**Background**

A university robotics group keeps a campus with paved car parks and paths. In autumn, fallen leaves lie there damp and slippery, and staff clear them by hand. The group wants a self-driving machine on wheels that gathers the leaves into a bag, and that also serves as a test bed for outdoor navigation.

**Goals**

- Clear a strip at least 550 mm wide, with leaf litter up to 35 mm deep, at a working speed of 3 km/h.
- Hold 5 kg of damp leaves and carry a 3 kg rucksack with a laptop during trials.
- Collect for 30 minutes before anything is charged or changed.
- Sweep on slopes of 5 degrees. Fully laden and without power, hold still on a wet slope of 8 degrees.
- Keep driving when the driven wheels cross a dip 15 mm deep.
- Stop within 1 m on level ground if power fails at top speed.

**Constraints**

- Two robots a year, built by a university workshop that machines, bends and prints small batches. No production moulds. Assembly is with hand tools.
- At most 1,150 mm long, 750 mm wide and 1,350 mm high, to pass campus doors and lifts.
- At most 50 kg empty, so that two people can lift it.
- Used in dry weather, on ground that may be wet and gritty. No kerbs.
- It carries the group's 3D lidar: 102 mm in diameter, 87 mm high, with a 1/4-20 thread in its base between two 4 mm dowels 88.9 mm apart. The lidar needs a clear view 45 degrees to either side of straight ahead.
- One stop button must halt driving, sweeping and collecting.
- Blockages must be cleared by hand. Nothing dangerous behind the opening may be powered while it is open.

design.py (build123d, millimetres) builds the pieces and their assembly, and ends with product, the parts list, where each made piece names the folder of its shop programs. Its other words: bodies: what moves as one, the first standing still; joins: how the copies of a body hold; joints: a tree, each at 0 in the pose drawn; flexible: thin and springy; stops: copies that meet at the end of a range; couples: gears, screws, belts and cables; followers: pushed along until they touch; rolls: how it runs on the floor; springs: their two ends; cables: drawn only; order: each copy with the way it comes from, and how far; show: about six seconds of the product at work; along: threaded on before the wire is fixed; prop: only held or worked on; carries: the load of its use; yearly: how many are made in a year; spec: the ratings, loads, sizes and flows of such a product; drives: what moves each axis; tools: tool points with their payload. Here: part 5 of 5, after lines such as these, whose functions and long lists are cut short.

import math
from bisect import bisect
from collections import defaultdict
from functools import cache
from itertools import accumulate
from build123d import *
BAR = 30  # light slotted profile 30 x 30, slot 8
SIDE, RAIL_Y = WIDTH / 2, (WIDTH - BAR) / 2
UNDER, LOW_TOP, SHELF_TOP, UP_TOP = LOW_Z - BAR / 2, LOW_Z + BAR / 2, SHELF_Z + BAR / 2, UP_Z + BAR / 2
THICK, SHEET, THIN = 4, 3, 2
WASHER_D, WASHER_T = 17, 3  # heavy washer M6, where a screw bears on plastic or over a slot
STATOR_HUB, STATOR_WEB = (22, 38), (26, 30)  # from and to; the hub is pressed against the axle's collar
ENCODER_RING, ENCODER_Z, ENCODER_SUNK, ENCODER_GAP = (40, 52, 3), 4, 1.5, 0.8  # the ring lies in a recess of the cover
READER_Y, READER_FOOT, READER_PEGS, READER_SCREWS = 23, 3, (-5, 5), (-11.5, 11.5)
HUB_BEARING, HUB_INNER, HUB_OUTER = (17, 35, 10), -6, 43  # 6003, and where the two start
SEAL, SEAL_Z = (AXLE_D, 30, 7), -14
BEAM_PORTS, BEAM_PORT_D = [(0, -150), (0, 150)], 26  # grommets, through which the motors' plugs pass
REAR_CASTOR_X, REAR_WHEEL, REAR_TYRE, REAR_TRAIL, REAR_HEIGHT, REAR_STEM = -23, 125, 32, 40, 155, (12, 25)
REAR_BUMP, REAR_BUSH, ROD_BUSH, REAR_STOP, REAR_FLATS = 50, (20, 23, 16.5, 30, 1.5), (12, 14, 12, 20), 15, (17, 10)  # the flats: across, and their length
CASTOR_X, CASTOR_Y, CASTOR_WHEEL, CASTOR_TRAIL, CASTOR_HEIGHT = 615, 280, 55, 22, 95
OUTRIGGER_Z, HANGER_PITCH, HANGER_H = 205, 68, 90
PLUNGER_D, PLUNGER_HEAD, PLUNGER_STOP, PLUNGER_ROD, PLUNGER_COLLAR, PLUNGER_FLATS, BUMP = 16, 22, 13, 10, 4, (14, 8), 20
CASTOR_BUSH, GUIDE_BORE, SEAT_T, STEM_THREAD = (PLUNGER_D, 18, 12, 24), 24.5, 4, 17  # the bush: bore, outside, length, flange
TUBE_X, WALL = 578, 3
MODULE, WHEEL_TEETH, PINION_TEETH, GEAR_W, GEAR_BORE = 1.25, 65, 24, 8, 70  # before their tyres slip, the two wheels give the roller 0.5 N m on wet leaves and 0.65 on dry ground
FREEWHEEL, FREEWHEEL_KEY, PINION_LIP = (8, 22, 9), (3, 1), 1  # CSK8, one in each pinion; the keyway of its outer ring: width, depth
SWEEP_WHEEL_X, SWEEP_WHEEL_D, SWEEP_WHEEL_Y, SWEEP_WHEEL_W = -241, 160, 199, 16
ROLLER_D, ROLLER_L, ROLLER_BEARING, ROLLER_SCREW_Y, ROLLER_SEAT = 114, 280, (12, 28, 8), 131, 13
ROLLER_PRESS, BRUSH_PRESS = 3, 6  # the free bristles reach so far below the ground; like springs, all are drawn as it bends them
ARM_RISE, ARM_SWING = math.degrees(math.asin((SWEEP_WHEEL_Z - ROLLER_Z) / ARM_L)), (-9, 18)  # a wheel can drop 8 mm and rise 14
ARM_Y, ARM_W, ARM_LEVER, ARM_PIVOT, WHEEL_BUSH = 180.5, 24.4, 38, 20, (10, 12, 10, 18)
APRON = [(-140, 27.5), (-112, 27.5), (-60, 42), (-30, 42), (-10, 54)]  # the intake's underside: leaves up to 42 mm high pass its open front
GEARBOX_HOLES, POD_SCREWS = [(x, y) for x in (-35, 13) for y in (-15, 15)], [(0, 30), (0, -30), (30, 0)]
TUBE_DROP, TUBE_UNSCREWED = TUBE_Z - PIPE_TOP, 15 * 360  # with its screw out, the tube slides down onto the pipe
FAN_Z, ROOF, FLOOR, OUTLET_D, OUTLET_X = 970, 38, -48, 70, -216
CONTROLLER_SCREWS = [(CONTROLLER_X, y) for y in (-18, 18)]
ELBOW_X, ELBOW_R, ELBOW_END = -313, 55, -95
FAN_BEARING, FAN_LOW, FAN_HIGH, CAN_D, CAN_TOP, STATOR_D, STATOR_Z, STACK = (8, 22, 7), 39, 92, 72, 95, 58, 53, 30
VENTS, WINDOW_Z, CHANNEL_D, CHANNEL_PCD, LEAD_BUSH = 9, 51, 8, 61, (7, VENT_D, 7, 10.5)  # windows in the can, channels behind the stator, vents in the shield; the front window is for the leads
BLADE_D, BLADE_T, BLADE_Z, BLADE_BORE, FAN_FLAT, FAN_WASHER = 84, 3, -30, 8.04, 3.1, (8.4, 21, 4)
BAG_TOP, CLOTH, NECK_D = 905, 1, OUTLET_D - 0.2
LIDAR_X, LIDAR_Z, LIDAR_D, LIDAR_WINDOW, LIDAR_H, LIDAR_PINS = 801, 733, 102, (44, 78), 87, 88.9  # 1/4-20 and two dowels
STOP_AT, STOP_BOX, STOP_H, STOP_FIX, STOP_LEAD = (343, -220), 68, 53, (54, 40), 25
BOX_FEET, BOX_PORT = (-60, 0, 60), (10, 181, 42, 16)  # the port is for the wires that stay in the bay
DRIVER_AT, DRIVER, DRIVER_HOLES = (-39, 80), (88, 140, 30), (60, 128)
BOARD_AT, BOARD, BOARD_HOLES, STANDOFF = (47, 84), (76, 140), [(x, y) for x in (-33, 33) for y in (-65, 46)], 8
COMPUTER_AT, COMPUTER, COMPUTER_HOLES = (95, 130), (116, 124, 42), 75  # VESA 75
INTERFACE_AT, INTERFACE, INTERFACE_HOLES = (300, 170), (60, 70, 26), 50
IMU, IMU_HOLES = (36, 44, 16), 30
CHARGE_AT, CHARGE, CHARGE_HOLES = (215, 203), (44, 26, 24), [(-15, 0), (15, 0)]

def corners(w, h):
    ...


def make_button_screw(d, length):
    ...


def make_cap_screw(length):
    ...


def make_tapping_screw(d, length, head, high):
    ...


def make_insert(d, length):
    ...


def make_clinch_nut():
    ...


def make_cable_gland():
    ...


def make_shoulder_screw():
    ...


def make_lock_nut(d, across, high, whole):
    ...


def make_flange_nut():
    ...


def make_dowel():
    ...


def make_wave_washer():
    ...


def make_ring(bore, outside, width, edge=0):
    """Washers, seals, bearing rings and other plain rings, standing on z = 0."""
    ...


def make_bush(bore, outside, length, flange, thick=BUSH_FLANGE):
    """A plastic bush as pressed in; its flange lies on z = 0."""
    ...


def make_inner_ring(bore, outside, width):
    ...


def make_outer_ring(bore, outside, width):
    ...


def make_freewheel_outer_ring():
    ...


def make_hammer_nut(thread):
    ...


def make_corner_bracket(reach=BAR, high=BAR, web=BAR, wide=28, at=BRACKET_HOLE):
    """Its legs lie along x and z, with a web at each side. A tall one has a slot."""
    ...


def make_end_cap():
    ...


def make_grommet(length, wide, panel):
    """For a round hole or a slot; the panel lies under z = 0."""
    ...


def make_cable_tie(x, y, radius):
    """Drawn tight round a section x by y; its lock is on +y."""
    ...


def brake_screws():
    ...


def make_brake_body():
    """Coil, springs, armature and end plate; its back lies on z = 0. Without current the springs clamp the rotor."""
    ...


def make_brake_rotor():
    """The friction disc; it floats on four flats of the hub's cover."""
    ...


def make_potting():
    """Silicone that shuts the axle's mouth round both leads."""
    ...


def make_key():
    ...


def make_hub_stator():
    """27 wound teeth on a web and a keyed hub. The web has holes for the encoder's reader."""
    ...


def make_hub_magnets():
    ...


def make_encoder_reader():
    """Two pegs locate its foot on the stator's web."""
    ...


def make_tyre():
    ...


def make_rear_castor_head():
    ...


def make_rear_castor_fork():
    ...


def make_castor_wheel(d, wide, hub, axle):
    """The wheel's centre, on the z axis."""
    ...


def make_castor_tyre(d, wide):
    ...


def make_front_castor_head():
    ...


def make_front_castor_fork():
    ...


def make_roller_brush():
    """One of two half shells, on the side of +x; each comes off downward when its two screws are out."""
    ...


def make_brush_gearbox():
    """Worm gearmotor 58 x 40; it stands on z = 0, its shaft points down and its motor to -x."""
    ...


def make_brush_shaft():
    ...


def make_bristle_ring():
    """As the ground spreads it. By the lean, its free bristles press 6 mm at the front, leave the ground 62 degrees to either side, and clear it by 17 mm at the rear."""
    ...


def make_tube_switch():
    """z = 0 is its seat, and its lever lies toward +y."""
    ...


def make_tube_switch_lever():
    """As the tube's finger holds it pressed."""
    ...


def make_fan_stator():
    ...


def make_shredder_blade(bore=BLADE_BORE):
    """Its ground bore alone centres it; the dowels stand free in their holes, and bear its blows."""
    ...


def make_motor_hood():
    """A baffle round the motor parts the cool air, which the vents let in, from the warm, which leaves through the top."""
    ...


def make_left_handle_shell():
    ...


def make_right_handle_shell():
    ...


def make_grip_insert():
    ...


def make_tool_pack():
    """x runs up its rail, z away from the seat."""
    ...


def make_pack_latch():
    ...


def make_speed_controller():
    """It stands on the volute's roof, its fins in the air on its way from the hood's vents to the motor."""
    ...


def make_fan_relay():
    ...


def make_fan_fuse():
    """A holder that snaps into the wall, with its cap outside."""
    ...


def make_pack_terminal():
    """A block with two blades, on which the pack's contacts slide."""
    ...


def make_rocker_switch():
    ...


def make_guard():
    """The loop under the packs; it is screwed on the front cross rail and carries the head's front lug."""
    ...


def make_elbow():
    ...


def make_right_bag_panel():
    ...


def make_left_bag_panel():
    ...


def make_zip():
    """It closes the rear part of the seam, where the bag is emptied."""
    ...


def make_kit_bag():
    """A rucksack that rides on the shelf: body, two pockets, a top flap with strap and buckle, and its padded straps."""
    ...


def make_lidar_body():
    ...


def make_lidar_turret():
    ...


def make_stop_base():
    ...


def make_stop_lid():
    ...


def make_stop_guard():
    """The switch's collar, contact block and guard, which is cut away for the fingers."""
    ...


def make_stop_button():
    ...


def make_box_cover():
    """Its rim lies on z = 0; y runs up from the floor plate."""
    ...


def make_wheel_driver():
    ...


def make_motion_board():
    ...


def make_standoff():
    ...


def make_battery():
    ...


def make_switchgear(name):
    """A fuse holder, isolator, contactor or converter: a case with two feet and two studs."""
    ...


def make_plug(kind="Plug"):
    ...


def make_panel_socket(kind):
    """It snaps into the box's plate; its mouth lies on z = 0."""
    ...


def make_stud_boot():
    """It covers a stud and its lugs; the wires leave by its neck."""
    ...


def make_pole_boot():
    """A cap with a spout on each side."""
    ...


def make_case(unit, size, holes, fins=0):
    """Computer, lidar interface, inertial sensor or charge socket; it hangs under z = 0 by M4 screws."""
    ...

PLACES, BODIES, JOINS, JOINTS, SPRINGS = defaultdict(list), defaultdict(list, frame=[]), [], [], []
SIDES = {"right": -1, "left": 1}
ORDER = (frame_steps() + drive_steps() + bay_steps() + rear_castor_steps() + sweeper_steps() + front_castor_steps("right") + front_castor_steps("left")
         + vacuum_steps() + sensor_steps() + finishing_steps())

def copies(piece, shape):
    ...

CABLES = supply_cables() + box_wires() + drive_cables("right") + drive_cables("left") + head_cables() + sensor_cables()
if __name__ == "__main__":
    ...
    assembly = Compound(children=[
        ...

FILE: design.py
        *copies("Shredder blade", make_shredder_blade()),  # Shredder blade
        *copies("Motor hood", make_motor_hood()),  # Motor hood
        *copies("Left handle shell", make_left_handle_shell()),  # Left handle shell
        *copies("Right handle shell", make_right_handle_shell()),  # Right handle shell
        *copies("Grip insert", make_grip_insert()),  # Grip insert
        *copies("Guard", make_guard()),  # Guard
        *copies("Elbow", make_elbow()),  # Elbow
        *copies("Right bag panel", make_right_bag_panel()),  # Right bag panel
        *copies("Left bag panel", make_left_bag_panel()),  # Left bag panel
        *copies("Box cover", make_box_cover()),  # Box cover
        *copies("Motion board", make_motion_board()),  # Motion board
        *copies("Button screw M3x5", make_button_screw(3, 5)),  # Button screw M3x5
        *copies("Button screw M3x8", make_button_screw(3, 8)),  # Button screw M3x8
        *copies("Button screw M4x8", make_button_screw(4, 8)),  # Button screw M4x8
        *copies("Button screw M4x10", make_button_screw(4, 10)),  # Button screw M4x10
        *copies("Button screw M4x12", make_button_screw(4, 12)),  # Button screw M4x12
        *copies("Button screw M6x10", make_button_screw(6, 10)),  # Button screw M6x10
        *copies("Button screw M6x12", make_button_screw(6, 12)),  # Button screw M6x12
        *copies("Button screw M6x16", make_button_screw(6, 16)),  # Button screw M6x16
        *copies("Button screw M8x20", make_button_screw(8, 20)),  # Button screw M8x20
        *copies("Cap screw M6x12", make_cap_screw(12)),  # Cap screw M6x12
        *copies("Cap screw M6x20", make_cap_screw(20)),  # Cap screw M6x20
        *copies("Cap screw M6x25", make_cap_screw(25)),  # Cap screw M6x25
        *copies("Cap screw M6x40", make_cap_screw(40)),  # Cap screw M6x40
        *copies("Cap screw M6x60", make_cap_screw(60)),  # Cap screw M6x60
        *copies("Tapping screw 2.9x16", make_tapping_screw(2.9, 16, 5.5, 2.4)),  # Tapping screw 2.9x16
        *copies("Tapping screw 4.2x16", make_tapping_screw(4.2, 16, 8, 3.5)),  # Tapping screw 4.2x16
        *copies("Insert M4", make_insert(4, 8)),  # Insert M4
        *copies("Insert M6", make_insert(6, 10)),  # Insert M6
        *copies("Insert M8", make_insert(8, 13)),  # Insert M8
        *copies("Clinch nut M4", make_clinch_nut()),  # Clinch nut M4
        *copies("Cable gland", make_cable_gland()),  # Cable gland
        *copies("Lock nut M6", make_lock_nut(6, 10, 5.2, 7)),  # Lock nut M6
        *copies("Dowel 4x16", make_dowel()),  # Dowel 4x16
        *copies("Bearing 6003 inner ring", make_inner_ring(*HUB_BEARING)),  # Bearing 6003 inner ring
        *copies("Bearing 6003 outer ring", make_outer_ring(*HUB_BEARING)),  # Bearing 6003 outer ring
        *copies("Bearing 6001 inner ring", make_inner_ring(*ROLLER_BEARING)),  # Bearing 6001 inner ring
        *copies("Bearing 6001 outer ring", make_outer_ring(*ROLLER_BEARING)),  # Bearing 6001 outer ring
        *copies("Bearing 608 inner ring", make_inner_ring(*FAN_BEARING)),  # Bearing 608 inner ring
        *copies("Bearing 608 outer ring", make_outer_ring(*FAN_BEARING)),  # Bearing 608 outer ring
        *copies("Freewheel inner ring", make_inner_ring(*FREEWHEEL)),  # Freewheel inner ring
        *copies("Freewheel outer ring", make_freewheel_outer_ring()),  # Freewheel outer ring
        *copies("Hammer nut M6", make_hammer_nut(6)),  # Hammer nut M6
        *copies("Hammer nut M4", make_hammer_nut(4)),  # Hammer nut M4
        *copies("Shoulder screw 10x16", make_shoulder_screw()),  # Shoulder screw 10x16
        *copies("Lidar screw 6.35x11", make_button_screw(6.35, 11.1)),  # Lidar screw 6.35x11
        *copies("Left-hand lock nut M6", make_flange_nut()),  # Left-hand lock nut M6
        *copies("Heavy washer M6", make_ring(6.4, WASHER_D, WASHER_T)),  # Heavy washer M6
        *copies("Heavy washer M8", make_ring(*FAN_WASHER)),  # Heavy washer M8
        *copies("Large washer M4", make_ring(4.3, 12, 1)),  # Large washer M4
        *copies("Wave washer", make_wave_washer()),  # Wave washer
        *copies("Key", make_key()),  # Key
        *copies("Castor bush", make_bush(*CASTOR_BUSH)),  # Castor bush
        *copies("Rear bush", make_bush(*REAR_BUSH)),  # Rear bush
        *copies("Rod bush", make_bush(*ROD_BUSH)),  # Rod bush
        *copies("Wheel bush", make_bush(*WHEEL_BUSH)),  # Wheel bush
        *copies("Lead bush", make_bush(*LEAD_BUSH)),  # Lead bush
        *copies("Standoff", make_standoff()),  # Standoff
        *copies("Corner bracket", make_corner_bracket()),  # Corner bracket
        *copies("Slotted bracket", make_corner_bracket(40, HANGER_H, 52, BAR, CASTOR_Y - SIDE)),  # Slotted bracket
        *copies("End cap", make_end_cap()),  # End cap
        *copies("Cable tie", make_cable_tie(BAR, BAR + 6, 1.5)),  # Cable tie
        *copies("Neck tie", make_cable_tie(NECK_D + 2 * CLOTH, NECK_D + 2 * CLOTH, NECK_D / 2 + CLOTH)),  # Neck tie
        *copies("Beam grommet", make_grommet(BEAM_PORT_D, BEAM_PORT_D, SHEET)),  # Beam grommet
        *copies("Box grommet", make_grommet(*BOX_PORT[2:], THIN)),  # Box grommet
        *copies("Pole boot", make_pole_boot()),  # Pole boot
        *copies("Stud boot", make_stud_boot()),  # Stud boot
        *copies("Hub stator", make_hub_stator()),  # Hub stator
        *copies("Hub magnets", make_hub_magnets()),  # Hub magnets
        *copies("Brake body", make_brake_body()),  # Brake body
        *copies("Brake rotor", make_brake_rotor()),  # Brake rotor
        *copies("Encoder ring", make_ring(*ENCODER_RING, 0.4)),  # Encoder ring
        *copies("Encoder reader", make_encoder_reader()),  # Encoder reader
        *copies("Shaft seal", make_ring(*SEAL)),  # Shaft seal
        *copies("Potting", make_potting()),  # Potting
        *copies("Tyre", make_tyre()),  # Tyre
        *copies("Rear castor head", make_rear_castor_head()),  # Rear castor head
        *copies("Rear castor fork", make_rear_castor_fork()),  # Rear castor fork
        *copies("Rear castor wheel", make_castor_wheel(REAR_WHEEL, REAR_TYRE, 36, 8)),  # Rear castor wheel
        *copies("Rear castor tyre", make_castor_tyre(REAR_WHEEL, REAR_TYRE)),  # Rear castor tyre
        *copies("Front castor head", make_front_castor_head()),  # Front castor head
        *copies("Front castor fork", make_front_castor_fork()),  # Front castor fork
        *copies("Front castor wheel", make_castor_wheel(CASTOR_WHEEL, 20, 24, 6)),  # Front castor wheel
        *copies("Front castor tyre", make_castor_tyre(CASTOR_WHEEL, 20)),  # Front castor tyre
        *copies("Sweeper tyre", make_ring(SWEEP_WHEEL_D - 8, SWEEP_WHEEL_D, SWEEP_WHEEL_W - 2)),  # Sweeper tyre
        *copies("Roller brush", make_roller_brush()),  # Roller brush
        *copies("Bristle ring", make_bristle_ring()),  # Bristle ring
        *copies("Brush gearmotor", make_brush_gearbox()),  # Brush gearmotor
        *copies("Brush motor shaft", make_brush_shaft()),  # Brush motor shaft
        *copies("Fan stator", make_fan_stator()),  # Fan stator
        *copies("Fan magnet", make_ring(12.05, 29, STACK)),  # Fan magnet
        *copies("Speed controller", make_speed_controller()),  # Speed controller
        *copies("Fan relay", make_fan_relay()),  # Fan relay
        *copies("Fan fuse", make_fan_fuse()),  # Fan fuse
        *copies("Pack terminal", make_pack_terminal()),  # Pack terminal
        *copies("Rocker switch", make_rocker_switch()),  # Rocker switch
        *copies("Tube switch", make_tube_switch()),  # Tube switch
        *copies("Tube switch lever", make_tube_switch_lever()),  # Tube switch lever
        *copies("Tool pack", make_tool_pack()),  # Tool pack
        *copies("Pack latch", make_pack_latch()),  # Pack latch
        *copies("Zip", make_zip()),  # Zip
        *copies("Kit bag", make_kit_bag()),  # Kit bag
        *copies("Lidar body", make_lidar_body()),  # Lidar body
        *copies("Lidar window", make_ring(LIDAR_D - 6, LIDAR_D - 1, LIDAR_WINDOW[1] - LIDAR_WINDOW[0])),  # Lidar window
        *copies("Lidar turret", make_lidar_turret()),  # Lidar turret
        *copies("Stop base", make_stop_base()),  # Stop base
        *copies("Stop lid", make_stop_lid()),  # Stop lid
        *copies("Stop guard", make_stop_guard()),  # Stop guard
        *copies("Stop button", make_stop_button()),  # Stop button
        *copies("Wheel driver", make_wheel_driver()),  # Wheel driver
        *copies("Battery", make_battery()),  # Battery
        *copies("Fuse", make_switchgear("fuse")),  # Fuse
        *copies("Branch fuse", make_switchgear("branch fuse")),  # Branch fuse
        *copies("Charge socket", make_case("Charge socket", CHARGE, CHARGE_HOLES)),  # Charge socket
        *copies("Isolator", make_switchgear("isolator")),  # Isolator
        *copies("Contactor", make_switchgear("contactor")),  # Contactor
        *copies("Converter", make_switchgear("converter")),  # Converter
        *copies("Computer", make_case("Computer", COMPUTER, corners(COMPUTER_HOLES, COMPUTER_HOLES), 14)),  # Computer
        *copies("Lidar interface", make_case("Lidar interface", INTERFACE, corners(0, INTERFACE_HOLES)[:2])),  # Lidar interface
        *copies("Inertial sensor", make_case("Inertial sensor", IMU, corners(0, IMU_HOLES)[:2])),  # Inertial sensor

        *copies("Plug", make_plug()),  # Plug
        *copies("Network plug", make_plug("Network plug")),  # Network plug
        *copies("USB plug", make_plug("USB plug")),  # USB plug
        *copies("USB-C plug", make_plug("USB-C plug")),  # USB-C plug
        *copies("Bus plug", make_plug("Bus plug")),  # Bus plug
        *copies("Serial plug", make_plug("Serial plug")),  # Serial plug
        *copies("Lidar plug", make_plug("Lidar plug")),  # Lidar plug
        *copies("Phase plug", make_plug("Phase plug")),  # Phase plug
        *copies("Sensor plug", make_plug("Sensor plug")),  # Sensor plug
        *copies("Brush plug", make_plug("Brush plug")),  # Brush plug
        *copies("Stop plug", make_plug("Stop plug")),  # Stop plug
        *copies("Fan plug", make_plug("Fan plug")),  # Fan plug
        *copies("Phase socket", make_panel_socket("Phase")),  # Phase socket
        *copies("Sensor socket", make_panel_socket("Sensor")),  # Sensor socket
        *copies("Brush socket", make_panel_socket("Brush")),  # Brush socket
        *copies("Stop socket", make_panel_socket("Stop")),  # Stop socket
        *copies("Fan socket", make_panel_socket("Fan")),  # Fan socket
    ])


def thread(d, pitch, start, end, male=False):
    return {"male": male, "d": d, "pitch": pitch, "from": start, "to": end}


def tapped(points, deep):
    return [thread(4, 0.7, (x, y, 0), (x, y, deep)) for x, y in points]


HUB_MOTOR = "frameless outer-rotor brushless motor 122 x 26, 24 V 200 W, 6.5 N m, Hall sensors"
BRAKE = "flat spring-applied brake 84 x 17, 5 N m, released by 24 V 17 W"
FAN_MOTOR = "frameless brushless motor 58 x 30, 40 V 520 W, 0.5 N m at 10000 rpm"
BRUSH_MOTOR = "geared motor with a flat worm case 58 x 40, 24 V 20 W, 100 rpm, 0.65 N m, shaft 8 mm"
ENCODER = "magnetic encoder ring and reader 52, bore 40, 4096 steps"
REAR_CASTOR = "swivel castor, rubber wheel 125 x 32, height 155, stem M12 x 25 with hexagon, 100 kg"
FRONT_CASTOR = "swivel castor 55 x 20, height 95, stem M10 x 15 with hexagon, brake, 40 kg"
SPRAG = "sprag freewheel bearing CSK8, 8 x 22 x 9, sealed, keyway in the outer ring, 2.5 N m"
MICROSWITCH = "sealed lever microswitch V3, lever 26 mm, 1 NO, 5 A 30 V DC, IP67, with its lead"
TOOL_PACK = "lithium tool battery pack 20 V 10 Ah with protection board and thermistor"
LIDAR = "3D lidar, 16 channels, 102 x 87, 12 V 9 W, with its scan motor"
STOP = "stop box 68 x 68 with latching 40 mm mushroom switch, 1 NC 10 A, and guard ring"

product = {
    "name": "Autonomous leaf-collecting robot",
    "yearly": 2,  # a university's prototype
    "pieces": {
        "Lower side rail": {"folder": "lower_side_rail", "material": "aluminium 6063-T6", "finish": "aluminium"},
        "Upper side rail": {"folder": "upper_side_rail", "material": "aluminium 6063-T6", "finish": "aluminium"},
        "Upright": {"folder": "upright", "material": "aluminium 6063-T6", "finish": "aluminium"},
        "Cross rail": {"folder": "cross_rail", "material": "aluminium 6063-T6", "finish": "aluminium"},
        "Shelf rail": {"folder": "shelf_rail", "material": "aluminium 6063-T6", "finish": "aluminium"},
        "Top post": {"folder": "top_post", "material": "aluminium 6063-T6", "finish": "aluminium"},
        "Top rail": {"folder": "top_rail", "material": "aluminium 6063-T6", "finish": "aluminium"},
        "Hanging post": {"folder": "hanging_post", "material": "aluminium 6063-T6", "finish": "aluminium"},
        "Cradle post": {"folder": "cradle_post", "material": "aluminium 6063-T6", "finish": "aluminium"},
        "Cradle bar": {"folder": "cradle_bar", "material": "aluminium 6063-T6", "finish": "aluminium"},
        "Lidar post": {"folder": "lidar_post", "material": "aluminium 6063-T6", "finish": "aluminium"},
        "Outrigger": {"folder": "outrigger", "material": "aluminium 6063-T6", "finish": "aluminium"},
        "Floor plate": {"folder": "floor_plate", "material": "aluminium 5052-H32", "finish": "aluminium"},
        "Shelf panel": {"folder": "shelf_panel", "material": "aluminium 5052-H32", "finish": "aluminium"},
        "Drive beam": {"folder": "drive_beam", "material": "aluminium 5052-H32", "finish": "aluminium"},
        "Block stay": {"folder": "block_stay", "material": "aluminium 5052-H32", "finish": "aluminium"},
        "Motor plate": {"folder": "motor_plate", "material": "aluminium 5052-H32", "finish": "aluminium"},
        "Side lip strip": {"folder": "side_lip_strip", "material": "aluminium 5052-H32", "finish": "aluminium"},
        "Rear lip strip": {"folder": "rear_lip_strip", "material": "aluminium 5052-H32", "finish": "aluminium"},
        "Lidar platform": {"folder": "lidar_platform", "material": "aluminium 5052-H32", "finish": "aluminium"},
        "Box plate": {"folder": "box_plate", "material": "aluminium 5052-H32", "finish": "aluminium"},
        "Battery strap": {"folder": "battery_strap", "material": "aluminium 5052-H32", "finish": "aluminium"},
        "Sweeper strap": {"folder": "sweeper_strap", "material": "aluminium 5052-H32", "finish": "#8d8d8b paint"},
        "Drive block": {"folder": "drive_block", "material": "aluminium 6061-T6", "finish": "aluminium"},
        "Axle clamp": {"folder": "axle_clamp", "material": "aluminium 6061-T6", "finish": "aluminium"},
        "Lead guard": {"folder": "lead_guard", "material": "PA12", "finish": "#303234 plastic"},
        "Axle": {"folder": "axle", "material": "stainless steel 303", "finish": "stainless steel"},
        "Hub shell": {"folder": "hub_shell", "material": "aluminium 6061-T6", "finish": "#2a2b2e paint"},
        "Hub cover": {"folder": "hub_cover", "material": "aluminium 6061-T6", "finish": "#2a2b2e paint"},
        "Hub cap": {"folder": "hub_cap", "material": "aluminium 6061-T6", "finish": "#7f9bcb paint"},
        "Rear guide": {"folder": "rear_guide", "material": "aluminium 6061-T6", "finish": "aluminium"},
        "Rear plunger": {"folder": "rear_plunger", "material": "stainless steel 303", "finish": "stainless steel"},
        "Rear spring": {"folder": "rear_spring", "material": "spring steel", "finish": "zinc steel"},
        "Castor guide": {"folder": "castor_guide", "material": "aluminium 6061-T6", "finish": "aluminium"},
        "Plunger": {"folder": "plunger", "material": "stainless steel 303", "finish": "stainless steel"},
        "Spring seat": {"folder": "spring_seat", "material": "acetal (POM)", "finish": "white plastic"},
        "Castor spring": {"folder": "castor_spring", "material": "spring steel", "finish": "zinc steel"},
        "Lid": {"folder": "lid", "material": "ASA", "finish": "#f2681f plastic"},
        "Left cheek": {"folder": "left_cheek", "material": "PA12", "finish": "#303234 plastic"},
        "Right cheek": {"folder": "right_cheek", "material": "PA12", "finish": "#303234 plastic"},
        "Left nose": {"folder": "left_nose", "material": "PA12", "finish": "#303234 plastic"},
        "Right nose": {"folder": "right_nose", "material": "PA12", "finish": "#303234 plastic"},
        "Bearing cup": {"folder": "bearing_cup", "material": "aluminium 6061-T6", "finish": "aluminium"},
        "Wheel arm": {"folder": "wheel_arm", "material": "PA12", "finish": "#303234 plastic"},
        "Arm spring": {"folder": "arm_spring", "material": "spring steel", "finish": "zinc steel"},
        "Pod cap": {"folder": "pod_cap", "material": "PA12", "finish": "#303234 plastic"},
        "Carrying handle": {"folder": "carrying_handle", "material": "PA12", "finish": "#303234 plastic"},
        "Funnel": {"folder": "funnel", "material": "PA12", "finish": "#303234 plastic"},
        "Side lip": {"folder": "side_lip", "material": "rubber EPDM", "finish": "black rubber"},
        "Rear lip": {"folder": "rear_lip", "material": "rubber EPDM", "finish": "black rubber"},
        "Sweeper wheel": {"folder": "sweeper_wheel", "material": "PA12", "finish": "#1e1f21 plastic"},
        "Pinion": {"folder": "pinion", "material": "PA12", "finish": "white plastic"},
        "Roller shaft": {"folder": "roller_shaft", "material": "aluminium 6061-T6", "finish": "aluminium"},
        "Brush disc": {"folder": "brush_disc", "material": "PA12", "finish": "#303234 plastic"},
        "Pipe": {"folder": "pipe", "material": "PVC", "finish": "#86868a plastic"},
        "Pipe socket": {"folder": "pipe_socket", "material": "PVC", "finish": "#86868a plastic"},
        "Suction tube": {"folder": "suction_tube", "material": "PA12", "finish": "#1e1f21 plastic"},
        "Joint band": {"folder": "joint_band", "material": "PA12", "finish": "#c4452f plastic"},
        "Upper volute": {"folder": "upper_volute", "material": "PA12", "finish": "#1e1f21 plastic"},
        "Lower volute": {"folder": "lower_volute", "material": "PA12", "finish": "#1e1f21 plastic"},
        "Fan can": {"folder": "fan_can", "material": "aluminium 6061-T6", "finish": "aluminium"},
        "Fan shield": {"folder": "fan_shield", "material": "aluminium 6061-T6", "finish": "aluminium"},
        "Fan shaft": {"folder": "fan_shaft", "material": "stainless steel 303", "finish": "stainless steel"},
        "Cooling fan": {"folder": "cooling_fan", "material": "PA12", "finish": "#1e1f21 plastic"},
        "Impeller": {"folder": "impeller", "material": "PA12", "finish": "#1e1f21 plastic"},
        "Impeller hub": {"folder": "impeller_hub", "material": "aluminium 6061-T6", "finish": "aluminium"},
        "Shredder blade": {"folder": "shredder_blade", "material": "stainless steel 420", "finish": "stainless steel"},
        "Motor hood": {"folder": "motor_hood", "material": "PA12", "finish": "#e0722a plastic"},
        "Left handle shell": {"folder": "left_handle_shell", "material": "PA12", "finish": "#303234 plastic"},
        "Right handle shell": {"folder": "right_handle_shell", "material": "PA12", "finish": "#303234 plastic"},
        "Grip insert": {"folder": "grip_insert", "material": "PA12", "finish": "#c8501f plastic"},
        "Guard": {"folder": "guard", "material": "PA12", "finish": "#1e1f21 plastic"},
        "Elbow": {"folder": "elbow", "material": "PA12", "finish": "#1e1f21 plastic"},
        "Right bag panel": {"folder": "right_bag_panel", "material": "fabric", "finish": "#242223 fabric"},
        "Left bag panel": {"folder": "left_bag_panel", "material": "fabric", "finish": "#242223 fabric"},
        "Box cover": {"folder": "box_cover", "material": "PA12", "finish": "white plastic"},
        "Motion board": {"folder": "motion_board", "material": "FR4", "finish": "green plastic"},
        "Button screw M3x5": {"bought": "ISO7380 M3x5"},
        "Button screw M3x8": {"bought": "ISO7380 M3x8"},
        "Button screw M4x8": {"bought": "ISO7380 M4x8"},
        "Button screw M4x10": {"bought": "ISO7380 M4x10"},
        "Button screw M4x12": {"bought": "ISO7380 M4x12"},
        "Button screw M6x10": {"bought": "ISO7380 M6x10"},
        "Button screw M6x12": {"bought": "ISO7380 M6x12"},
        "Button screw M6x16": {"bought": "ISO7380 M6x16"},
        "Button screw M8x20": {"bought": "ISO7380 M8x20"},
        "Cap screw M6x12": {"bought": "ISO4762 M6x12"},
        "Cap screw M6x20": {"bought": "ISO4762 M6x20"},
        "Cap screw M6x25": {"bought": "ISO4762 M6x25"},
        "Cap screw M6x40": {"bought": "ISO4762 M6x40"},
        "Cap screw M6x60": {"bought": "ISO4762 M6x60"},
        "Tapping screw 2.9x16": {"bought": "TAPPING 2.9x16"},
        "Tapping screw 4.2x16": {"bought": "TAPPING 4.2x16"},
        "Insert M4": {"bought": "INSERT M4x8"},
        "Insert M6": {"bought": "INSERT M6x10"},
        "Insert M8": {"bought": "INSERT M8x13"},
        "Clinch nut M4": {"bought": "CLINCH M4"},
        "Cable gland": {"bought": "GLAND M12"},
        "Lock nut M6": {"bought": "ISO7040 M6"},
        "Dowel 4x16": {"bought": "ISO2338 4x16"},
        "Bearing 6003 inner ring": {"bought": "BEARING 6003"},
        "Bearing 6003 outer ring": {"bought": "BEARING 6003"},
        "Bearing 6001 inner ring": {"bought": "BEARING 6001"},
        "Bearing 6001 outer ring": {"bought": "BEARING 6001"},
        "Bearing 608 inner ring": {"bought": "BEARING 608"},
        "Bearing 608 outer ring": {"bought": "BEARING 608"},
        "Freewheel inner ring": {"bought": SPRAG, "material": "steel", "finish": "bright steel", "grams": 4},
        "Freewheel outer ring": {"bought": SPRAG, "material": "steel", "finish": "bright steel", "grams": 13},
        "Hammer nut M6": {"bought": "hammer nut for profile 30, slot 8, M6, steel", "material": "mild steel", "finish": "zinc steel", "grams": 3.2, "threads": [thread(6, 1, (0, 0, 1.6), (0, 0, -4.2))]},
        "Hammer nut M4": {"bought": "hammer nut for profile 30, slot 8, M4, steel", "material": "mild steel", "finish": "zinc steel", "grams": 3.2, "threads": [thread(4, 0.7, (0, 0, 1.6), (0, 0, -4.2))]},
        "Shoulder screw 10x16": {"bought": "shoulder screw 10 x 16, M8, ISO 7379, 12.9", "material": "steel", "finish": "blackened steel", "grams": 25, "threads": [thread(8, 1.25, (0, 0, 0), (0, 0, -13), male=True)]},
        "Lidar screw 6.35x11": {"bought": "button head screw 1/4-20 UNC x 7/16", "material": "stainless steel", "finish": "stainless steel", "grams": 4, "threads": [thread(6.35, 1.27, (0, 0, 0), (0, 0, -11.1), male=True)]},
        "Left-hand lock nut M6": {"bought": "self-locking flange nut M6 with nylon insert (nyloc), left-hand thread, DIN 6926", "material": "steel", "finish": "zinc steel", "grams": 3.6, "threads": [thread(6, 1, (0, 0, 0), (0, 0, 7.3))]},
        "Heavy washer M6": {"bought": "heavy washer M6, 17 x 3, DIN 7349", "material": "steel", "finish": "zinc steel", "grams": 4.6},
        "Heavy washer M8": {"bought": "heavy washer M8, 21 x 4, DIN 7349", "material": "steel", "finish": "zinc steel", "grams": 9},
        "Large washer M4": {"bought": "large washer M4, ISO 7093", "material": "steel", "finish": "zinc steel", "grams": 0.8},
        "Wave washer": {"bought": "wave spring washer for bearing 608, 21.6 x 17.8 x 0.3, 30 N", "material": "spring steel", "finish": "bright steel", "grams": 0.3, "flexible": True},
        "Key": {"bought": "parallel key A 5 x 5 x 12, DIN 6885", "material": "steel", "finish": "steel", "grams": 2.1},
        "Castor bush": {"bought": "flanged plain bush 16 x 18 x 12, flange 24, plastic", "material": "filled pa6 with solid lubricant", "finish": "dark grey plastic", "grams": 1.2},
        "Rear bush": {"bought": "flanged plain bush 20 x 23 x 16.5, flange 30, plastic", "material": "filled pa6 with solid lubricant", "finish": "dark grey plastic", "grams": 3.1},
        "Rod bush": {"bought": "flanged plain bush 12 x 14 x 12, flange 20, plastic", "material": "filled pa6 with solid lubricant", "finish": "dark grey plastic", "grams": 0.9},
        "Wheel bush": {"bought": "flanged plain bush 10 x 12 x 10, flange 18, plastic", "material": "filled pa6 with solid lubricant", "finish": "dark grey plastic", "grams": 0.7},
        "Lead bush": {"bought": "push-in cable bush, hole 9, bore 7", "material": "PA6", "finish": "black plastic", "grams": 0.2},
        "Standoff": {"bought": "hexagon standoff M3 x 8, brass", "material": "brass", "finish": "brass", "grams": 1.3, "threads": [thread(3, 0.5, (0, 0, 0), (0, 0, STANDOFF))]},
        "Corner bracket": {"bought": "die-cast corner bracket 30 x 30 for profile 30", "material": "aluminium", "finish": "aluminium", "grams": 21},
        "Slotted bracket": {"bought": "slotted corner bracket 90 x 40 for profile 30", "material": "aluminium", "finish": "zinc steel", "grams": 46},
        "End cap": {"bought": "end cap for profile 30 x 30", "material": "PA6", "finish": "black plastic", "grams": 2.5},
        "Cable tie": {"bought": "cable tie 4.8 x 200", "material": "PA6", "finish": "black plastic", "grams": 1.3, "flexible": True},
        "Neck tie": {"bought": "releasable cable tie 4.8 x 300", "material": "PA6", "finish": "black plastic", "grams": 2, "flexible": True},
        "Beam grommet": {"bought": "push-in grommet, rubber, hole 26, bore 21, panel 3", "material": "rubber", "finish": "black rubber", "grams": 3, "flexible": True},
        "Box grommet": {"bought": "rubber edge grommet for a slot 42 x 16, 2 mm panel", "material": "rubber", "finish": "black rubber", "grams": 3, "flexible": True},
        "Pole boot": {"bought": "insulating rubber boot, for a post of 16 mm", "material": "rubber", "finish": "black rubber", "grams": 3},
        "Stud boot": {"bought": "insulating boot for a terminal stud", "material": "rubber", "finish": "black rubber", "grams": 1.2},
        "Hub stator": {"bought": HUB_MOTOR, "material": "electrical steel", "finish": "copper", "grams": 1000,
                       "threads": [thread(3, 0.5, (x, READER_Y, STATOR_WEB[0]), (x, READER_Y, STATOR_WEB[1])) for x in READER_SCREWS]},
        "Hub magnets": {"bought": HUB_MOTOR, "material": "steel", "finish": "nickel", "grams": 380},
        "Brake body": {"bought": BRAKE, "material": "steel", "finish": "blackened steel", "grams": 440, "threads": tapped(brake_screws(), 8)},
        "Brake rotor": {"bought": BRAKE, "material": "steel", "finish": "steel", "grams": 25},
        "Encoder ring": {"bought": ENCODER, "material": "steel", "finish": "blackened steel", "grams": 15},
        "Encoder reader": {"bought": ENCODER, "material": "PA6", "finish": "black plastic", "grams": 6},
        "Shaft seal": {"bought": "radial shaft seal 17 x 30 x 7, NBR", "material": "rubber", "finish": "black rubber", "grams": 6},
        "Potting": {"bought": "neutral-cure silicone sealant", "material": "silicone", "finish": "black rubber", "grams": 0.3},
        "Tyre": {"bought": "solid rubber tyre 182 x 50 for a 138 mm hub", "material": "rubber", "finish": "#333335 rubber", "grams": 620},
        "Rear castor head": {"bought": REAR_CASTOR, "material": "zinc steel", "finish": "zinc steel", "grams": 102, "threads": [thread(12, 1.75, (0, 0, 0), (0, 0, REAR_STEM[1]), male=True)]},
        "Rear castor fork": {"bought": REAR_CASTOR, "material": "steel", "finish": "#55565a paint", "grams": 260},
        "Rear castor wheel": {"bought": REAR_CASTOR, "material": "PP", "finish": "#4a4a4a plastic", "grams": 136},
        "Rear castor tyre": {"bought": REAR_CASTOR, "material": "rubber", "finish": "black rubber", "grams": 195},
        "Front castor head": {"bought": FRONT_CASTOR, "material": "zinc steel", "finish": "zinc steel", "grams": 45, "threads": [thread(10, 1.5, (0, 0, 0), (0, 0, 15), male=True)]},
        "Front castor fork": {"bought": FRONT_CASTOR, "material": "zinc steel", "finish": "zinc steel", "grams": 110},
        "Front castor wheel": {"bought": FRONT_CASTOR, "material": "PP", "finish": "#b8b8b8 plastic", "grams": 18},
        "Front castor tyre": {"bought": FRONT_CASTOR, "material": "rubber", "finish": "#55565a rubber", "grams": 24},
        "Sweeper tyre": {"bought": "rubber tyre band 160 x 14", "material": "rubber", "finish": "black rubber", "grams": 33},
        "Roller brush": {"bought": "half shell of a roller brush 114 x 280, three rows of PP bristles, bore 15", "material": "PP bristles", "finish": "#26282b plastic", "grams": 115},
        "Bristle ring": {"bought": f"side brush bristle ring 260, 72 tufts of PP bristles, {37 + BRUSH_PRESS} high when free", "material": "PP bristles", "finish": "#2b2d31 plastic", "grams": 110},
        "Brush gearmotor": {"bought": BRUSH_MOTOR, "material": "zinc alloy", "finish": "zinc alloy", "grams": 390, "threads": tapped(GEARBOX_HOLES, 7)},
        "Brush motor shaft": {"bought": BRUSH_MOTOR, "material": "steel", "finish": "steel", "grams": 19, "threads": [thread(4, 0.7, (0, 0, -15), (0, 0, -6))]},
        "Fan stator": {"bought": FAN_MOTOR, "material": "electrical steel", "finish": "copper", "grams": 410},
        "Fan magnet": {"bought": FAN_MOTOR, "material": "steel", "finish": "nickel", "grams": 119},
        "Speed controller": {"bought": "brushless speed controller 40 V 30 A, potted, finned, with governor, soft start and inrush limit", "material": "aluminium", "finish": "aluminium", "grams": 75,
                             "threads": [thread(4, 0.7, (x, y, ROOF), (x, y, ROOF + 8)) for x, y in CONTROLLER_SCREWS]},
        "Fan relay": {"bought": "power relay 60 V DC 30 A, 1 NO, coil 24 V 1.2 W", "material": "PA6", "finish": "black plastic", "grams": 30},
        "Fan fuse": {"bought": "snap-in fuse holder with cap and 25 A 58 V blade fuse", "material": "PA6", "finish": "black plastic", "grams": 10},
        "Pack terminal": {"bought": "two-blade contact block for a slide-on tool pack, 30 A", "material": "PA6", "finish": "black plastic", "grams": 6},
        "Rocker switch": {"bought": "rocker switch 21 x 15, 6 A", "material": "PA6", "finish": "black plastic", "grams": 4},
        "Tube switch": {"bought": MICROSWITCH, "material": "PBT-GF30", "finish": "black plastic", "grams": 7},
        "Tube switch lever": {"bought": MICROSWITCH, "material": "stainless steel", "finish": "stainless steel", "grams": 0.5},
        "Tool pack": {"bought": TOOL_PACK, "material": "ABS", "finish": "#2c2a2a plastic", "grams": 950},
        "Pack latch": {"bought": TOOL_PACK, "material": "PA6", "finish": "#c8501f plastic", "grams": 10},
        "Zip": {"bought": "coil zip No. 5, 250 long, closed end", "material": "fabric", "finish": "black fabric", "grams": 8},
        "Kit bag": {"bought": "rucksack, 12 litres", "material": "fabric", "finish": "#25262d fabric", "grams": 600, "prop": True},
        "Lidar body": {"bought": LIDAR, "material": "aluminium", "finish": "#a9acb0 paint", "grams": 560, "threads": [thread(6.35, 1.27, (0, 0, 0), (0, 0, 9))]},
        "Lidar window": {"bought": LIDAR, "material": "PC", "finish": "#1b2b36 plastic", "grams": 30},
        "Lidar turret": {"bought": LIDAR, "material": "aluminium", "finish": "black paint", "grams": 260},
        "Stop base": {"bought": STOP, "material": "ABS", "finish": "#9aa3aa plastic", "grams": 45, "threads": [thread(12, 1.5, (0, STOP_BOX / 2, STOP_LEAD), (0, STOP_BOX / 2 - 8, STOP_LEAD))]},
        "Stop lid": {"bought": STOP, "material": "ABS", "finish": "#dcdedd plastic", "grams": 30},
        "Stop guard": {"bought": STOP, "material": "PA6", "finish": "#f2d21c plastic", "grams": 50},
        "Stop button": {"bought": STOP, "material": "PA6", "finish": "#c03a1c plastic", "grams": 14},
        "Wheel driver": {"bought": "dual hub servo driver 24 to 48 V, 2 x 15 A, 30 A peak, CAN", "material": "aluminium", "finish": "black paint", "grams": 400, "threads": tapped(corners(*DRIVER_HOLES), 8)},
        "Battery": {"bought": "LiFePO4 battery 25.6 V 20 Ah with protection board and thermistor", "material": "ABS", "finish": "#232326 plastic", "grams": 4400},
        "Fuse": {"bought": "bolt-down fuse holder with 30 A 58 V fuse", "material": "PA6", "finish": "black plastic", "grams": 40},
        "Branch fuse": {"bought": "bolt-down fuse holder with 7.5 A 58 V blade fuse", "material": "PA6", "finish": "black plastic", "grams": 25},
        "Charge socket": {"bought": "keyed two-pole charge socket XT60, 10 A, with shrouded contacts, in a surface case", "material": "ABS", "finish": "black plastic", "grams": 25, "threads": tapped(CHARGE_HOLES, -8)},
        "Isolator": {"bought": "battery isolator switch 48 V 100 A", "material": "PA6", "finish": "red plastic", "grams": 120},
        "Contactor": {"bought": "DC contactor 50 A, coil 24 V 4 W", "material": "PA6", "finish": "black plastic", "grams": 190},
        "Converter": {"bought": "DC-DC converter 24 V to 12 V 6 A with fuse", "material": "aluminium", "finish": "aluminium", "grams": 110},
        "Computer": {"bought": "fanless embedded computer 12 V 30 W with Ethernet, CAN, USB and a 5 V serial port", "material": "aluminium", "finish": "black paint", "grams": 650, "threads": tapped(corners(COMPUTER_HOLES, COMPUTER_HOLES), -8)},
        "Lidar interface": {"bought": "lidar interface box 12 V, Ethernet", "material": "ABS", "finish": "black plastic", "grams": 80, "threads": tapped(corners(0, INTERFACE_HOLES)[:2], -8)},
        "Inertial sensor": {"bought": "inertial sensor, 9 axes, USB 5 V", "material": "aluminium", "finish": "red paint", "grams": 40, "threads": tapped(corners(0, IMU_HOLES)[:2], -8)},
        "Plug": {"bought": "keyed two-pole supply plug 12 V 5 A, moulded on its lead", "material": "PVC", "finish": "black plastic", "grams": 4},
        "Network plug": {"bought": "RJ45 plug, moulded on its lead", "material": "PVC", "finish": "black plastic", "grams": 4},
        "USB plug": {"bought": "USB-A plug, moulded on its lead", "material": "PVC", "finish": "black plastic", "grams": 4},
        "USB-C plug": {"bought": "USB-C plug, moulded on its lead", "material": "PVC", "finish": "black plastic", "grams": 2},
        "Bus plug": {"bought": "keyed three-pole CAN plug, latching", "material": "PVC", "finish": "black plastic", "grams": 3},
        "Serial plug": {"bought": "keyed three-pole signal plug, latching", "material": "PVC", "finish": "black plastic", "grams": 3},
        "Lidar plug": {"bought": "keyed twelve-pole plug, moulded on the lidar's lead", "material": "PVC", "finish": "black plastic", "grams": 6},
        "Phase plug": {"bought": "keyed three-pole power plug 30 A, latching", "material": "PVC", "finish": "black plastic", "grams": 5},
        "Sensor plug": {"bought": "keyed twelve-pole plug 3 A, latching", "material": "PVC", "finish": "black plastic", "grams": 4},
        "Brush plug": {"bought": "keyed two-pole plug 5 A, flat, latching", "material": "PVC", "finish": "black plastic", "grams": 2},
        "Stop plug": {"bought": "keyed two-pole plug 10 A, square, latching", "material": "PVC", "finish": "black plastic", "grams": 2},
        "Fan plug": {"bought": "keyed two-pole plug 3 A, upright, latching", "material": "PVC", "finish": "black plastic", "grams": 2},
        "Phase socket": {"bought": "keyed three-pole power socket 30 A, snap-in", "material": "PA6", "finish": "black plastic", "grams": 4},
        "Sensor socket": {"bought": "keyed twelve-pole socket 3 A, snap-in", "material": "PA6", "finish": "black plastic", "grams": 3},
        "Brush socket": {"bought": "keyed two-pole socket 5 A, flat, snap-in", "material": "PA6", "finish": "black plastic", "grams": 2},
        "Stop socket": {"bought": "keyed two-pole socket 10 A, square, snap-in", "material": "PA6", "finish": "black plastic", "grams": 2},
        "Fan socket": {"bought": "keyed two-pole socket 3 A, upright, snap-in", "material": "PA6", "finish": "black plastic", "grams": 2},
    },
    "bodies": BODIES,
    "joins": JOINS,
    "joints": JOINTS,
    "stops": [{"joint": "rear castor travel", "at": 0, "between": ["Heavy washer M6-3", "Rear guide-1"]}, {"joint": "rear castor travel", "at": REAR_BUMP, "between": ["Rear plunger-1", "Rod bush-1"]},
              *({"joint": f"{side} castor travel", "at": at, "between": [f"Plunger-{k}", f"{other}-{k}"]} for k, side in enumerate(SIDES, 1) for at, other in ((0, "Castor bush"), (BUMP, "Spring seat"))),
              *({"joint": f"{side} wheel arm", "at": at, "between": [f"Shoulder screw 10x16-{k}", f"{side.capitalize()} cheek-1"]} for k, side in enumerate(SIDES, 1) for at in ARM_SWING),
              {"joint": "tube", "at": 0, "between": ["Suction tube-1", "Lower volute-1"]}, {"joint": "tube", "at": TUBE_DROP, "between": ["Suction tube-1", "Pipe-1"]}],
    "springs": SPRINGS,
    "followers": [{"joint": "switch lever", "between": ["Tube switch lever-1", "Suction tube-1"], "toward": 1}],
    "couples": [{"follows": f"{side} pinion", "drive": f"{side} sweeper wheel", "ratio": -WHEEL_TEETH / PINION_TEETH, "between": [f"Pinion-{k}", f"Sweeper wheel-{k}"]} for k, side in enumerate(SIDES, 1)],
    "rolls": {"along": [1, 0, 0], "wheels": [["rear castor wheel", "Rear castor tyre-1"]] + [[f"{side} {joint}", f"{tyre}-{k}"] for k, side in enumerate(SIDES, 1)
                                              for joint, tyre in (("wheel", "Tyre"), ("sweeper wheel", "Sweeper tyre"), ("castor wheel", "Front castor tyre"))]},
    "drives": [*({"joint": f"{side} wheel", "by": [f"Hub stator-{k}", f"Hub magnets-{k}"], "rated": 6.5, "peak": 15, "speed": 900, "brake": True} for k, side in enumerate(SIDES, 1)),
               *({"joint": f"{side} brush", "by": [f"Brush gearmotor-{k}", f"Brush motor shaft-{k}"], "rated": 0.65, "peak": 2, "speed": 600} for k, side in enumerate(SIDES, 1)),
               {"joint": "fan", "by": ["Fan stator-1", "Fan magnet-1"], "rated": 0.5, "peak": 0.75, "speed": 60000},
               {"joint": "lidar", "by": ["Lidar body-1", "Lidar turret-1"], "rated": 0.01, "peak": 0.03, "speed": 3600}],
    "tools": [{"on": "Shelf panel-1", "at": [TUBE_X + ELBOW_X, 40, SHELF_TOP + THIN], "payload_kg": 5}],  # a bag of damp leaves, which sags onto the shelf
    # Rails
    #   25.6 V, 30 A: battery, 30 A fuse, isolator; 6 mm2, with a boot on every pole and stud. Through the contactor it feeds the wheel driver.
    #   25.6 V, 7.5 A: behind the branch fuse; 1.5 mm2 and more. Converter 1.8 A, motion board 3.4 A, and the socket for a 5 A charger, which is dead while the isolator is off.
    #   25.6 V, 3.4 A: behind the board's 5 A fuse and the stop button; contactor coil 0.17 A, brakes 0.7 A each, brush motors 0.85 A each, fan relay's coil 0.05 A. The stop button drops them all.
    #   12 V, 6 A: converter; computer 2.5 A, lidar interface and lidar 0.8 A.
    #   9 V, 0.05 A: the board's regulator, for its controller module. The wheel driver gives 5 V to Hall sensors and encoders, the computer to the inertial sensor.
    #   40 V, 15 A, 23 A peak: the two tool packs in series, 25 A fuse, 30 A relay, for the fan alone; 2.5 mm2.
    # Loads and inputs; every lead from outside the bay ends in a keyed plug on the box
    #   Hub motors, 8 A rated and 19 A peak: wheel driver, a phase cable each; Hall sensors and encoder by the sensor lead beside it.
    #   Brush motors: a transistor, a shunt and a 1.1 A resettable fuse each; the controller switches a jammed one off. Contactor coil: a transistor. Stop button: the stop plug. Two cores each.
    #   Fan: speed controller, governed at 10000 rpm, a wire for each phase. A transistor on the board, the rocker switch and the tube's switch lie in series with the relay's coil, so the fan is dead while the tube is off.
    #   Computer: lidar by its interface and Ethernet, wheel driver by CAN, board by a serial lead, inertial sensor by USB, and a service lead to the laptop in the rucksack.
    "cables": CABLES,
    "order": ORDER,
    "show": [{"move": {"lidar": 360, "fan": 720, "right brush": 180, "left brush": 180}, "seconds": 1, "steady": True},
             {"move": {"roll": 900, "lidar": 1800, "fan": 4320, "right brush": 1260, "left brush": 1260}, "seconds": 4, "steady": True},
             {"move": {"lidar": 2160, "fan": 5040, "right brush": 1440, "left brush": 1440}, "seconds": 1, "steady": True}],
    "carries": [{"on": ["Shelf panel-1"], "newtons": 80}],  # the full bag and the rucksack
    "spec": {"grams": 42000,
             "size": [1020, 665, 1200],
             "volts": 24, "watts": 515,  # from the 25.6 V battery; the fan takes 610 W more from its own two packs
             "flows": [{"of": "air", "bar": 0.03, "in": [TUBE_X - 82, 0, APRON[2][1]], "out": [TUBE_X + ELBOW_X, 0, FAN_Z + ELBOW_END + 5], "bore": 20}],
             "loads": [{"joint": f"{side} wheel", "newton_metres": 15} for side in SIDES]},
}
